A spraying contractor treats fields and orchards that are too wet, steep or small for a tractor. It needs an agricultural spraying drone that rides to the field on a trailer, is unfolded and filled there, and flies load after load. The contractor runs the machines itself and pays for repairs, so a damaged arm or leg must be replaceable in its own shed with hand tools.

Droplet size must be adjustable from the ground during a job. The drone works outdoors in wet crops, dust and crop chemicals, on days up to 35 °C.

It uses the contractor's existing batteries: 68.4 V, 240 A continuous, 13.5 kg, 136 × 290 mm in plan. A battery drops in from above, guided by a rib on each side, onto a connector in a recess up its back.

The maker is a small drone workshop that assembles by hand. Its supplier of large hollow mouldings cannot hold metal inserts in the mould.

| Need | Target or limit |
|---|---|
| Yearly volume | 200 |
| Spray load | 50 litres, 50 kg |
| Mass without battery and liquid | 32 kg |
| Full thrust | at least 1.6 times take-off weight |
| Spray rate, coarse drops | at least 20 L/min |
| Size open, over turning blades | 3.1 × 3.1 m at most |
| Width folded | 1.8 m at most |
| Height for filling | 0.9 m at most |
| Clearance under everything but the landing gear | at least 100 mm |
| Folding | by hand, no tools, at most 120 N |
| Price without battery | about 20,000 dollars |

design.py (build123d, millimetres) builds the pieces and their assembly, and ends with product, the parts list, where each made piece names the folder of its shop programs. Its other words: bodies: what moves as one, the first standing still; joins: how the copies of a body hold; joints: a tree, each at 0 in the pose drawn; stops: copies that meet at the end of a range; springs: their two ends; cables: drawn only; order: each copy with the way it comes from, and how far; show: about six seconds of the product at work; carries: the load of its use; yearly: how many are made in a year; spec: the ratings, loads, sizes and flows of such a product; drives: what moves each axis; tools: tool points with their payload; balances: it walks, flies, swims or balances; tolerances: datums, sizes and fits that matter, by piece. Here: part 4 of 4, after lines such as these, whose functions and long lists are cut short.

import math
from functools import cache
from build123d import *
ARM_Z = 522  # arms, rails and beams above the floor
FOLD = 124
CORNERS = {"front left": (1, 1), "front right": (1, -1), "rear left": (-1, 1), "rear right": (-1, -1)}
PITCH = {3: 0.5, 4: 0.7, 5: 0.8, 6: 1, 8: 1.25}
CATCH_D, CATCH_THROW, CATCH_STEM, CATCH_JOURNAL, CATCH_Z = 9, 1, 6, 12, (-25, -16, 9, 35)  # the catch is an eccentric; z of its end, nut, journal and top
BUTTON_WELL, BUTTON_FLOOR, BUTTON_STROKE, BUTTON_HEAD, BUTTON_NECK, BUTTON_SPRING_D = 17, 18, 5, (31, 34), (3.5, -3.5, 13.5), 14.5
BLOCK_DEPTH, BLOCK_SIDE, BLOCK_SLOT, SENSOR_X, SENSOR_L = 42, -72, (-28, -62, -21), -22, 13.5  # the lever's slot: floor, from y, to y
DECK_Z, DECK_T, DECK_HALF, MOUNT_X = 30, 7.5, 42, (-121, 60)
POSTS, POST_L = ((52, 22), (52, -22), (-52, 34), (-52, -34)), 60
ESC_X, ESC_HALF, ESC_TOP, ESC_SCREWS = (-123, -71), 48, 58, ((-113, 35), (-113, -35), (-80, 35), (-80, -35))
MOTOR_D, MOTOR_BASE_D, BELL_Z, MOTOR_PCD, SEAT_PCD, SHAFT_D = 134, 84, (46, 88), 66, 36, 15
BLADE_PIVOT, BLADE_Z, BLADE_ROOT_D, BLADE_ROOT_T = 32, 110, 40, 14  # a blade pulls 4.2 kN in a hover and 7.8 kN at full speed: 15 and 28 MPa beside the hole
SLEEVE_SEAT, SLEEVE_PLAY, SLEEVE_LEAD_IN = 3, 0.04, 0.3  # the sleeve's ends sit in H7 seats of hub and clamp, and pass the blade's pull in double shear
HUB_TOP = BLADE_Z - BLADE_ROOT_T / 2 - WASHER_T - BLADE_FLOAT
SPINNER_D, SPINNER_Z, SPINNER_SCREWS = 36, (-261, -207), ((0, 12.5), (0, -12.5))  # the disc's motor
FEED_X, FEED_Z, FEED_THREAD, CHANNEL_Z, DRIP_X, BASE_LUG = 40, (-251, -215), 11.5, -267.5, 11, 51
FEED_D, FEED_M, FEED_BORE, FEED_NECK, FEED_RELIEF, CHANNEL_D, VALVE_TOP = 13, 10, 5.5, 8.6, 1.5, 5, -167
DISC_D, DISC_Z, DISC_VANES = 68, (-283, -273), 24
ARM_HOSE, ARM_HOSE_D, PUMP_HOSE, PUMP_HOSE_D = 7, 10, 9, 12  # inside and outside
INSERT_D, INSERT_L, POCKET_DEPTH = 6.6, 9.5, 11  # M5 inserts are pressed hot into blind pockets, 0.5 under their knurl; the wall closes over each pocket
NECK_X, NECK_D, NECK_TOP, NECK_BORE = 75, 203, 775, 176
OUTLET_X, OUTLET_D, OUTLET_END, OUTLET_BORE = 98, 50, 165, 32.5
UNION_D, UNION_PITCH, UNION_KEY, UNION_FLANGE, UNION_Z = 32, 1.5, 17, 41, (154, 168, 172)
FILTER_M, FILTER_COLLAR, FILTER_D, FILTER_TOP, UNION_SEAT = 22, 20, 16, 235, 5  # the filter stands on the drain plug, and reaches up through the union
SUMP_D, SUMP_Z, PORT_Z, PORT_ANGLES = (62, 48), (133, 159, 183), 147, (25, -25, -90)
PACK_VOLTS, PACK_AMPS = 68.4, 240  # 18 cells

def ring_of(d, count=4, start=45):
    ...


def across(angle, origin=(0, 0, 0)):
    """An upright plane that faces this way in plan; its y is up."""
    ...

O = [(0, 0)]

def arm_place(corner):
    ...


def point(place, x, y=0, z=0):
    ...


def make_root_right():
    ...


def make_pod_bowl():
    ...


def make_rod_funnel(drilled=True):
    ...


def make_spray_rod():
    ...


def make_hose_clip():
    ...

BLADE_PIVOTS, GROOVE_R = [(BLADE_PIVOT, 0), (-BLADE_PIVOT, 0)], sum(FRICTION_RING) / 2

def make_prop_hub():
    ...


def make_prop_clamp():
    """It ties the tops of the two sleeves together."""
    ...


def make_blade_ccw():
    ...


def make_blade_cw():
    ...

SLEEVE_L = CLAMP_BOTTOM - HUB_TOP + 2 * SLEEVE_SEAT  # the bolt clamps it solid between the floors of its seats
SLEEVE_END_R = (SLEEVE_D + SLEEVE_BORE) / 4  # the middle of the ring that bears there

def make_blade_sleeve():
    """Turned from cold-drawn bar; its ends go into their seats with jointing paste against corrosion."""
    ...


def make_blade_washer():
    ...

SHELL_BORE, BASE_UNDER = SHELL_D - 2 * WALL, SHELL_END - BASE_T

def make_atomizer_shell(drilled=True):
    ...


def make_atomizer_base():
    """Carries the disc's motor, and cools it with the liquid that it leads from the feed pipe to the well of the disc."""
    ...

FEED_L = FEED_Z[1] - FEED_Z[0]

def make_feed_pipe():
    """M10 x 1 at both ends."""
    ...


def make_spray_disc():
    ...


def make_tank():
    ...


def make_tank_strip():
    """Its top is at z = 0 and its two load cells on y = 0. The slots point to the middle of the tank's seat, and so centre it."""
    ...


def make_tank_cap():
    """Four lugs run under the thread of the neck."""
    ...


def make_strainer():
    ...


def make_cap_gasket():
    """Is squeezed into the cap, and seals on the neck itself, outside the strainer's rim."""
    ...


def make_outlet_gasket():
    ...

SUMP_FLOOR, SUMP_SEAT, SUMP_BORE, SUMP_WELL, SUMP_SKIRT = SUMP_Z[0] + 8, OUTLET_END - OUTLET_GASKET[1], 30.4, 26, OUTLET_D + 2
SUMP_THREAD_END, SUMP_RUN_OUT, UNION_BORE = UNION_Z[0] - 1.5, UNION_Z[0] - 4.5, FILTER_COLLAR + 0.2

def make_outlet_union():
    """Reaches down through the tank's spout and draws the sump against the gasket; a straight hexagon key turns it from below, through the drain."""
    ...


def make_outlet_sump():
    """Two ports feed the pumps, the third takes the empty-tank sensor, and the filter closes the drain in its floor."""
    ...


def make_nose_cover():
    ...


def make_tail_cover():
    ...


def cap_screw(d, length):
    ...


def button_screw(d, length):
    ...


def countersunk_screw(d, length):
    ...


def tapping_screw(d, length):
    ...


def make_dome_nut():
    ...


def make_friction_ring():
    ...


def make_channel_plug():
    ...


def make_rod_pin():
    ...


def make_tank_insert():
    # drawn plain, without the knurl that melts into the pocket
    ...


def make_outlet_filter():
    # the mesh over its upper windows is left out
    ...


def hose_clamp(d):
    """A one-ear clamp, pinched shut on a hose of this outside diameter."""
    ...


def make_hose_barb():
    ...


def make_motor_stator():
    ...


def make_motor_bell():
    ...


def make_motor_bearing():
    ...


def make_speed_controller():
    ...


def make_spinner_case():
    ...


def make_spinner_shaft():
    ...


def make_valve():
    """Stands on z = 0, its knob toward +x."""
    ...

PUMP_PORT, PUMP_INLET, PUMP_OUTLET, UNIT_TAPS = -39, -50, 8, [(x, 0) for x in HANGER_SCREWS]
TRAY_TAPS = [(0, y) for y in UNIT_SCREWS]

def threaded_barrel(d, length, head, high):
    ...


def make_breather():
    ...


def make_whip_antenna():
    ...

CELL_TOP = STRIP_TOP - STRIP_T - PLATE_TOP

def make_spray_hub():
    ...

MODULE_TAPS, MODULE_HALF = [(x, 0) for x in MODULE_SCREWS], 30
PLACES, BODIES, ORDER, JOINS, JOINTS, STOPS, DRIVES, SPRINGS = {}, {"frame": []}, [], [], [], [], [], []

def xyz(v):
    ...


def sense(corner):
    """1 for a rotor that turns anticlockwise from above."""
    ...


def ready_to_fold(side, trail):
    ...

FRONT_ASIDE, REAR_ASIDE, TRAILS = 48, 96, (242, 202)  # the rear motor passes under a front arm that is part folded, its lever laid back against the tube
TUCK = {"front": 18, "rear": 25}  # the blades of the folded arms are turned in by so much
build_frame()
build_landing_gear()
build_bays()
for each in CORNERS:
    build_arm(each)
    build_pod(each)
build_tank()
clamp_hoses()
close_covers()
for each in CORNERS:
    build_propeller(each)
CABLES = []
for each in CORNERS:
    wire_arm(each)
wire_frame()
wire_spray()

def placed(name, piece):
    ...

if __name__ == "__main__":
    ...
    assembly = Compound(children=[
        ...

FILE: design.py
        *placed("Speed controller", make_speed_controller()),  # Speed controller
        *placed("Motor stator", make_motor_stator()),  # Motor stator
        *placed("Motor bell", make_motor_bell()),  # Motor bell
        *placed("Motor bearing", make_motor_bearing()),  # Motor bearing
        *placed("Screw M6x16", cap_screw(6, 16)),  # Screw M6x16
        *placed("Atomizer base", make_atomizer_base()),  # Atomizer base
        *placed("Channel plug", make_channel_plug()),  # Channel plug
        *placed("Disc motor", make_spinner_case()),  # Disc motor
        *placed("Disc shaft", make_spinner_shaft()),  # Disc shaft
        *placed("Screw M3x12", cap_screw(3, 12)),  # Screw M3x12
        *placed("Feed pipe", make_feed_pipe()),  # Feed pipe
        *placed("Valve", make_valve()),  # Valve
        *placed("Spray disc", make_spray_disc()),  # Spray disc
        *placed("Dome nut", make_dome_nut()),  # Dome nut
        *placed("Atomizer shell", make_atomizer_shell()),  # Atomizer shell
        *placed("Button screw M3x8", button_screw(3, 8)),  # Button screw M3x8
        *placed("Spray rod", make_spray_rod()),  # Spray rod
        *placed("Hose clip", make_hose_clip()),  # Hose clip
        *placed("Rod funnel", make_rod_funnel()),  # Rod funnel
        *placed("Rod pin", make_rod_pin()),  # Rod pin
        *placed("Screw M4x50", cap_screw(4, 50)),  # Screw M4x50
        *placed("Pod bowl", make_pod_bowl()),  # Pod bowl
        *placed("Tapping screw 3.9x13", tapping_screw(3.9, 13)),  # Tapping screw 3.9x13
        *placed("Button screw M4x10", button_screw(4, 10)),  # Button screw M4x10
        *placed("Root right", make_root_right()),  # Root right
        *placed("Whip antenna", make_whip_antenna()),  # Whip antenna
        *placed("Tank strip", make_tank_strip()),  # Tank strip
        *placed("Countersunk screw M4x12", countersunk_screw(4, 12)),  # Countersunk screw M4x12
        *placed("Tank", make_tank()),  # Tank
        *placed("Tank insert", make_tank_insert()),  # Tank insert
        *placed("Button screw M5x12", button_screw(5, 12)),  # Button screw M5x12
        *placed("Spray hub", make_spray_hub()),  # Spray hub
        *placed("Screw M5x10", cap_screw(5, 10)),  # Screw M5x10
        *placed("Outlet union", make_outlet_union()),  # Outlet union
        *placed("Outlet sump", make_outlet_sump()),  # Outlet sump
        *placed("Hose barb", make_hose_barb()),  # Hose barb
        *placed("Level sensor", threaded_barrel(10, 12, 12, 14)),  # Level sensor
        *placed("Outlet gasket", make_outlet_gasket()),  # Outlet gasket
        *placed("Outlet filter", make_outlet_filter()),  # Outlet filter
        *placed("Strainer", make_strainer()),  # Strainer
        *placed("Tank cap", make_tank_cap()),  # Tank cap
        *placed("Cap gasket", make_cap_gasket()),  # Cap gasket
        *placed("Breather", make_breather()),  # Breather
        *placed("Pump hose clamp", hose_clamp(PUMP_HOSE_D)),  # Pump hose clamp
        *placed("Arm hose clamp", hose_clamp(ARM_HOSE_D)),  # Arm hose clamp
        *placed("Nose cover", make_nose_cover()),  # Nose cover
        *placed("Tail cover", make_tail_cover()),  # Tail cover
        *placed("Prop hub", make_prop_hub()),  # Prop hub
        *placed("Blade sleeve", make_blade_sleeve()),  # Blade sleeve
        *placed("Friction ring", make_friction_ring()),  # Friction ring
        *placed("Blade washer", make_blade_washer()),  # Blade washer
        *placed("Blade CCW", make_blade_ccw()),  # Blade CCW
        *placed("Prop clamp", make_prop_clamp()),  # Prop clamp
        *placed("Button screw M8x35", button_screw(8, 35)),  # Button screw M8x35
        *placed("Blade CW", make_blade_cw()),  # Blade CW
    ])


def made(name, material, finish, **more):
    return {name: {"folder": name.lower().replace(" ", "_"), "material": material, "finish": finish, **more}}


def unit(name, sold_as, finish, grams, material="plastic", **more):
    return {name: {"bought": sold_as, "finish": finish, "grams": grams, "material": material, **more}}


def thread(d, start, end, male=False, pitch=None):
    return {"male": male, "d": d, "pitch": pitch or PITCH[d], "from": xyz(start), "to": xyz(end)}


def taps(d, spots, z0, z1):
    return [thread(d, (*p, z0), (*p, z1)) for p in spots]


def seat_tolerances(face, into):
    """Both sleeves enter the clamp at once, and the depth of their seats sets the friction rings' squeeze."""
    bores = [xyz((*p, face + into * SLEEVE_SEAT / 2)) for p in BLADE_PIVOTS]
    floors = [xyz((x, SLEEVE_END_R, face + into * SLEEVE_SEAT)) for x, _ in BLADE_PIVOTS]
    return {"datums": [xyz((BLADE_PIVOT / 2, 0, face)), *bores], "features": [*({"at": p, "size": "H7", "position": 0.03} for p in bores), *({"at": p, "place": 0.03} for p in floors)]}


def radial(angle, r, z):
    return across(angle).from_local_coords((0, z, r))


AL6061, AL6063, AL7075, AL5052 = "aluminium 6061-T6", "aluminium 6063-T6", "aluminium 7075-T6", "aluminium 5052-H32"
STAINLESS, PIN_STEEL, ACETAL, NYLON, PPS, EPDM = "stainless steel 303", "alloy steel 42CrMo4", "acetal (POM)", "PA6-GF30", "PPS-GF40", "rubber EPDM"
ANODISED, TUBE_GREY, BLACK, WHITE = "#1d2027 anodised", "#2e313b anodised", "#1b1d22 plastic", "#f1f3f7 plastic"
STANDARDS = {"Screw": "ISO4762", "Button screw": "ISO7380", "Countersunk screw": "ISO10642", "Tapping screw": "TAPPING", "Lock nut": "ISO10511"}
MOTOR = "brushless outrunner motor 12022, 60 rpm/V, 18 cells, 7.5 kW peak, sealed, with two 6002 bearings"
BULLETS = "two 7 mm bullet contacts of the AS150 size in a keyed housing, 150 A, IP67"
DISC_MOTOR = "sealed brushless motor 36 x 54 with driver and shaft seal, 68 V 300 W, 15000 rpm"
PUMP = "self-priming three-chamber diaphragm pump with brushless motor and CAN driver, 68 V 100 W, 4000 rpm, 12 L/min, 3.5 bar"

# The pins are of 42CrMo4 as sold, at about 30 HRC
PIECES = {
    **made("Rail", AL6063, ANODISED), **made("Beam", AL6063, ANODISED), **made("Corner plate", AL7075, ANODISED), **made("Cell packer", AL7075, ANODISED),
    **made("Short sleeve", AL6061, ANODISED), **made("Long sleeve", AL6061, ANODISED), **made("Cradle", "TPU", "#262a33 plastic"), **made("Battery guide", "PA12", BLACK),
    **made("Hinge block left", AL6061, ANODISED, threads=[thread(8, (SENSOR_X, BLOCK_SIDE, 0), (SENSOR_X, BLOCK_SLOT[1], 0), pitch=1)]),
    **made("Hinge block right", AL6061, ANODISED, threads=[thread(8, (SENSOR_X, BLOCK_SIDE, 0), (SENSOR_X, BLOCK_SLOT[1], 0), pitch=1)]),
    **made("Root left", AL6061, ANODISED), **made("Root right", AL6061, ANODISED), **made("Lock lever", AL7075, ANODISED),
    **made("Lever spring", "stainless steel 304", "stainless steel"), **made("Button spring", "stainless steel 304", "stainless steel"),
    **made("Pivot pin", PIN_STEEL, "nickel"), **made("Release button", STAINLESS, "stainless steel"),
    **made("Catch pin", PIN_STEEL, "nickel", threads=[thread(CATCH_STEM, (0, 0, CATCH_Z[1] + 1.5), (0, 0, CATCH_Z[0]), True)]),
    **made("Catch roller", "phosphor bronze", "bronze"), **made("Arm tube", AL6061, TUBE_GREY), **made("Motor mount", AL6061, ANODISED),
    **made("Pod bowl", NYLON, BLACK), **made("Pod ring", NYLON, "#262a33 plastic"), **made("Rod funnel", NYLON, BLACK),
    **made("Spray rod", AL6061, TUBE_GREY), **made("Hose clip", EPDM, "black rubber"),
    **made("Prop hub", AL7075, ANODISED), **made("Prop clamp", AL7075, ANODISED), **made("Blade CCW", PPS, "#22262e plastic"), **made("Blade CW", PPS, "#22262e plastic"),
    **made("Blade sleeve", STAINLESS, "stainless steel"), **made("Blade washer", ACETAL, BLACK),
    **made("Atomizer shell", NYLON, "#22262e plastic"), **made("Atomizer base", AL6061, ANODISED, threads=[thread(FEED_M, (FEED_X, 0, FEED_Z[0]), (FEED_X, 0, FEED_Z[0] - FEED_THREAD - 1.5), pitch=1)]),
    **made("Feed pipe", STAINLESS, "stainless steel", threads=[thread(FEED_M, (0, 0, -FEED_RELIEF), (0, 0, -FEED_THREAD), True, 1), thread(FEED_M, (0, 0, FEED_L + FEED_RELIEF), (0, 0, FEED_L + FEED_THREAD), True, 1)]),
    **made("Spray disc", ACETAL, BLACK),
    **made("Skid", AL6063, TUBE_GREY), **made("Leg socket", AL6061, ANODISED), **made("Front brace", AL6063, TUBE_GREY), **made("Rear brace", AL6063, TUBE_GREY),
    **made("Tee half A", NYLON, BLACK), **made("Tee half B", NYLON, BLACK), **made("Hanger", AL6061, ANODISED),
    **made("Tank", "HDPE", WHITE), **made("Tank strip", AL6061, ANODISED), **made("Tank cap", "PP", BLACK),
    **made("Strainer", "PP", WHITE), **made("Cap gasket", "foam", "black rubber"), **made("Outlet gasket", EPDM, "black rubber"),
    **made("Outlet union", ACETAL, BLACK, threads=[thread(UNION_D, (0, 0, UNION_Z[0]), (0, 0, OUTLET_END), True, UNION_PITCH)]),
    **made("Outlet sump", ACETAL, BLACK, threads=[thread(FILTER_M, (0, 0, SUMP_Z[0]), (0, 0, SUMP_FLOOR), pitch=UNION_PITCH), thread(UNION_D, (0, 0, SUMP_SEAT), (0, 0, SUMP_THREAD_END), pitch=UNION_PITCH)]),
    **made("Nose cover", "ASA", WHITE), **made("Tail cover", "ASA", WHITE), **made("Nose tray", NYLON, BLACK), **made("Tail tray", NYLON, BLACK),
    **made("Shelf", AL5052, ANODISED), **made("Antenna bracket", AL5052, ANODISED), **made("Signal board", "FR4", "#16181a plastic"), **made("Power board", "FR4", "#16181a plastic"),

    **{name: {"bought": f"{STANDARDS[name.rpartition(' ')[0]]} {name.split()[-1]}", "finish": "stainless steel"} for name in PLACES if name.rpartition(" ")[0] in STANDARDS},
    "Dome nut": {"bought": "DIN1587 M5", "finish": "blackened steel"}, "Stop washer": {"bought": "ISO7089 M6", "finish": "stainless steel"},
    "Friction ring": {"bought": "ORING 20x2.5", "material": "rubber FKM", "finish": "black rubber"},
    "Channel plug": {"bought": "ISO4026 M6x6", "finish": "stainless steel"}, "Guide insert": {"bought": "INSERT M5x8"}, "Cover insert": {"bought": "INSERT M3x4"},
    **unit("Bush", "flanged composite bush 10 x 12 x 12, flange 18, bronze-backed PTFE", "bronze", 4, "bronze"),
    **unit("Shear pin", "light slotted spring pin ISO 13337 8 x 54, stainless", "stainless steel", 7, "stainless steel"),
    **unit("Rod pin", "slotted spring pin ISO 8752 3 x 36, stainless", "stainless steel", 1.2, "stainless steel"),
    **unit("Lead bush", "rubber cable bush for an 8 mm hole", "black rubber", 0.2, EPDM),
    **unit("Main lead liner", "rubber cable sleeve 20 x 16.5, cut to length", "black rubber", 3, EPDM), **unit("Loom liner", "rubber cable sleeve 20 x 18, cut to length", "black rubber", 1, EPDM),
    **unit("Arm hose clamp", "one-ear hose clamp for 10 mm, stainless", "stainless steel", 1, "stainless steel"), **unit("Pump hose clamp", "one-ear hose clamp for 12 mm, stainless", "stainless steel", 1, "stainless steel"),

    **unit("Post", "hexagon standoff M4 x 60, female-female, 7 across flats, aluminium", "aluminium", 6, "aluminium", threads=taps(4, O, 0, 10) + taps(4, O, POST_L, POST_L - 10)),
    **unit("Tank insert", "heat-set insert M5 x 9.5, knurled to 7.1, stainless", "stainless steel", 1.5, "stainless steel", threads=taps(5, O, 0, -INSERT_L)),
    **unit("Outlet filter", "drain plug M22x1.5 with seal and 50-mesh filter thimble 16 x 60, polypropylene and stainless mesh", BLACK, 14, threads=[thread(FILTER_M, (0, 0, SUMP_Z[0]), (0, 0, SUMP_FLOOR), True, UNION_PITCH)]),
    **unit("Hose barb", "hose barb fitting M10x1, hose 9 mm, straight, stainless", "stainless steel", 9, "stainless steel", threads=[thread(10, (0, 0, -1), (0, 0, -11), True, 1)]),
    **unit("Motor stator", MOTOR, "#23252b paint", 880, "steel and copper", threads=taps(6, ring_of(MOTOR_PCD), DECK_Z, DECK_Z + 12)),
    **unit("Motor bell", MOTOR, ANODISED, 480, "aluminium and steel", threads=taps(5, ring_of(SEAT_PCD), BELL_Z[1], BELL_Z[1] - 9)),
    **unit("Motor bearing", MOTOR, "steel", 30, "steel"),
    **unit("Speed controller", "potted sensorless speed controller with heat sink, 18 cells, 150 A peak, CAN, auxiliary output fused 5 A, IP67", "#343843 paint", 260, "aluminium", threads=taps(4, ESC_SCREWS, DECK_Z, DECK_Z + 10)),
    **unit("Disc motor", DISC_MOTOR, "aluminium", 110, "aluminium", threads=taps(3, SPINNER_SCREWS, SPINNER_Z[0], SPINNER_Z[0] + 7)),
    **unit("Disc shaft", DISC_MOTOR, "stainless steel", 15, "stainless steel", threads=[thread(5, (0, 0, DISC_Z[0]), (0, 0, DISC_Z[0] - 5), True)]),
    **unit("Valve", "diaphragm anti-drip valve, 0.5 bar, M10x1, hose 7 mm", BLACK, 16, threads=[thread(FEED_M, (0, 0, 0), (0, 0, FEED_THREAD + 1), pitch=1)]),
    **unit("Pump case", PUMP, BLACK, 310, threads=taps(5, UNIT_TAPS, 0, -10)), **unit("Pump rotor", PUMP, "stainless steel", 80, "stainless steel"),
    **unit("Flow meter", "two-channel electromagnetic flow meter 12 V, CAN, with an input for a level switch, two inlets and four outlets", BLACK, 150, threads=taps(5, UNIT_TAPS, 0, 10)),
    **unit("Rear radar", "obstacle radar 24 GHz, 12 V 3 W, CAN, IP67", "#30333b plastic", 170, threads=taps(5, UNIT_TAPS, 0, -10)),
    **unit("Front radar", "obstacle radar 77 GHz, 12 V 5 W, CAN, IP67", BLACK, 240, threads=taps(4, TRAY_TAPS, 0, -8)),
    **unit("Terrain radar", "terrain radar 24 GHz, 12 V 2 W, CAN, IP67", BLACK, 80, threads=taps(4, TRAY_TAPS, 0, -8)),
    **unit("Camera", "pilot's camera, 120 degrees, Ethernet video, 12 V 3 W, IP67", BLACK, 110, threads=taps(4, TRAY_TAPS, 0, -8)),
    **unit("Lamp", "push-in LED spotlight 20 mm, 12 V 3 W, IP67", "#8d939b plastic", 15),
    **unit("Whip antenna", "push-in whip antenna 2.4 GHz", BLACK, 10),
    **unit("Load cell", "load cell 50 kg with button, IP67", ANODISED, 60, "aluminium", threads=taps(4, O, CELL_TOP, CELL_TOP - 11)),
    **unit("Lock sensor", "inductive proximity sensor M8x1, 12 V, 2 mm on all metals, side lead, IP67", "stainless steel", 9, "stainless steel", threads=[thread(8, (0, 0, 0), (0, 0, -SENSOR_L), True, 1)]),
    **unit("Level sensor", "optical empty-tank sensor M10x1, 12 V", BLACK, 8, threads=[thread(10, (0, 0, -1), (0, 0, -11), True, 1)]),
    **unit("Breather", "push-in tank breather valve 12 mm, with seal", BLACK, 3),
    **unit("Spray hub", "potted five-socket wiring hub, IP67", BLACK, 55),
    **unit("Battery connector", "multi-blade battery connector 100 V 300 A, 600 A peak, with CAN contacts and guide pins", BLACK, 190),
    **unit("Flight controller", "flight controller, three inertial units, two barometers, main and backup supply input, 12 V 6 W, IP67", ANODISED, 150, "aluminium", threads=taps(4, MODULE_TAPS, 0, 8)),
    **unit("Radio module", "2.4 GHz control and video radio, Ethernet video input, 12 V 5 W, IP67", ANODISED, 80, "aluminium", threads=taps(4, MODULE_TAPS, 0, 8)),
    **unit("Positioning module", "dual-antenna RTK receiver, 12 V 2 W, IP67", ANODISED, 80, "aluminium", threads=taps(4, MODULE_TAPS, 0, 8)),
    **unit("Spray controller", "spray controller, CAN, 12 V 2 W, IP67", ANODISED, 80, "aluminium", threads=taps(4, MODULE_TAPS, 0, 8)),
    **unit("Converter", "DC converter 43-160 V to two isolated outputs of 12 V 3 A, each short-circuit proof, IP67", ANODISED, 130, "aluminium", threads=taps(4, MODULE_TAPS, 0, 8)),
    **unit("Satellite antenna", "GNSS antenna 56 mm", WHITE, 40, threads=taps(4, MODULE_TAPS, 0, 8)),
    **unit("Signal plug", "sealed keyed 6-way JWPF socket with its plug", BLACK, 3), **unit("Supply plug", "sealed keyed 8-way JWPF socket with its plug", BLACK, 4),
    **unit("Power plug", f"board socket with its plug, {BULLETS}", "#f2b01e plastic", 26), **unit("Inline plug", f"plug pair on leads, {BULLETS}", "#f2b01e plastic", 26),
    **unit("Main terminal", "36-pin board terminal M8 with bolted cable lug, 350 A, 600 A for 10 s", "tin", 34, "brass"), **unit("Terminal boot", "rubber boot for an M8 terminal and lug", "black rubber", 5, EPDM),
}

READY = {**ready_to_fold("left", TRAILS[0]), **ready_to_fold("right", TRAILS[0])}
SPRAYING = {**{f"{c} rotor": READY[f"{c} rotor"] + 1080 * sense(c) for c in CORNERS}, **{f"{c} atomizer": -2160 for c in CORNERS}, "left pump": 2160, "right pump": 2160}
PRESSED = {f"{c} release": BUTTON_STROKE for c in CORNERS}
FOLDING = ([("front", "fold", FRONT_ASIDE)], [("front", "lock", 0), ("rear", "fold", FOLD)], [("front", "release", 0), ("front", "fold", FOLD)])
SHOW = [{"move": SPRAYING, "seconds": 2.7, "steady": True}, {"move": PRESSED, "seconds": 0.2}, {"move": {k: v for k, v in READY.items() if k not in SPRAYING | PRESSED}, "seconds": 0.8},
        *({"move": {f"{end} {side} {joint}": value for end, joint, value in moves for side in ("left", "right")}, "seconds": 0.7} for moves in FOLDING),
        {"move": {f"{c} rotor": SPRAYING[f"{c} rotor"] - sense(c) * TUCK[c.split()[0]] for c in CORNERS}, "seconds": 0.4}]

FLOWS = [{"of": "water", "bar": 0.06, "in": [NECK_X, 0, ARM_Z], "out": xyz(radial(PORT_ANGLES[0], SUMP_D[1] / 2 + 14, PORT_Z) + Vector(OUTLET_X, 0, 0)), "bore": 6},
         *({"of": "water", "bar": 1, "in": xyz(point(arm_place(c), FEED_X, 0, VALVE_TOP - 4)), "out": xyz(point(arm_place(c), DRIP_X, 0, BASE_UNDER + 1)), "bore": 4} for c in CORNERS)]

product = {
    "name": "Folding spray drone, 50 litres",
    "yearly": 200,
    "pieces": PIECES,
    "bodies": BODIES,
    "joins": JOINS,
    "joints": JOINTS,
    "stops": STOPS,
    "springs": SPRINGS,
    "drives": DRIVES,
    "tolerances": {"Prop hub": seat_tolerances(HUB_TOP, -1), "Prop clamp": seat_tolerances(0, 1),
                   "Blade sleeve": {"datums": [xyz((0, SLEEVE_END_R, 0))], "features": [{"at": xyz((0, SLEEVE_END_R, SLEEVE_L)), "place": 0.03}]}},
    "tools": [{"on": "Tank-1", "at": [NECK_X, 0, ARM_Z], "payload_kg": 50}],
    "balances": True,
    # Supply: the 68.4 V pack, with its own fuse, cell protection and switch, meets the battery connector, and two 21 mm2 leads take it to the terminals of the power board: 200 A in a full hover, bursts of 520 A.
    # The pack reports charge, current, cell voltages and temperature over CAN, by a lead from the connector to the power board.
    # Each rotor motor: sealed plug, a pair of 8 mm2 leads through conduit and tube (50 A, bursts of 130 A), its speed controller, which limits the current, and three phase leads.
    # Each disc motor has its driver inside, on that speed controller's fused output (up to 4.5 A). Its rated torque throws 5.5 L/min at 9,000 rpm, and 3.2 L/min as the finest spray, at 15,000.
    # The pumps have their drivers inside, and are fed through fuse F2 and the spray hub (3 A, 4.4 at the peak); together they give 22 L/min at 2.2 bar. Dry, they press air out through the 0.5 bar valves, and so prime themselves.
    # The spray controller commands the pumps and reads the flow meter over CAN; the hub passes the empty-tank sensor's wire to the meter, which reports it.
    # Fuse F1 feeds the converter. Its first 12 V output has a lead of its own, through the right rail, to the flight controller, which feeds radio and positioning module (1.1 A).
    # The second (2.1 A) reaches radars, camera, lamps and sensors by the two boards and their trunk, each outside branch behind a resettable fuse, and is the flight controller's backup.
    # The camera's video goes to the radio by a lead of its own. The signal board reads the four lock sensors and the load cells, and switches the lamps.
    # The bays drain, and what lies in them is sealed: boards coated after soldering, plugs with seals, terminals in boots. Leads are drawn in with their contacts on, which then snap into the plugs' housings.
    # Stop: the remote's disarm command over CAN, and the pack's own switch, which cuts every rail; an open arm lock blocks arming.
    "cables": CABLES,
    "order": ORDER,
    "show": SHOW,
    "carries": [{"on": ["Tank-1"], "newtons": 490}, {"on": ["Battery guide-1", "Battery guide-2"], "newtons": 135}],  # 50 litres and the pack
    "spec": {"grams": 32000, "volts": PACK_VOLTS, "flows": FLOWS, "loads": [{"on": f"Prop hub-{k + 1}", "newtons": 435, "way": [0, 0, 1]} for k in range(len(CORNERS))]},
}
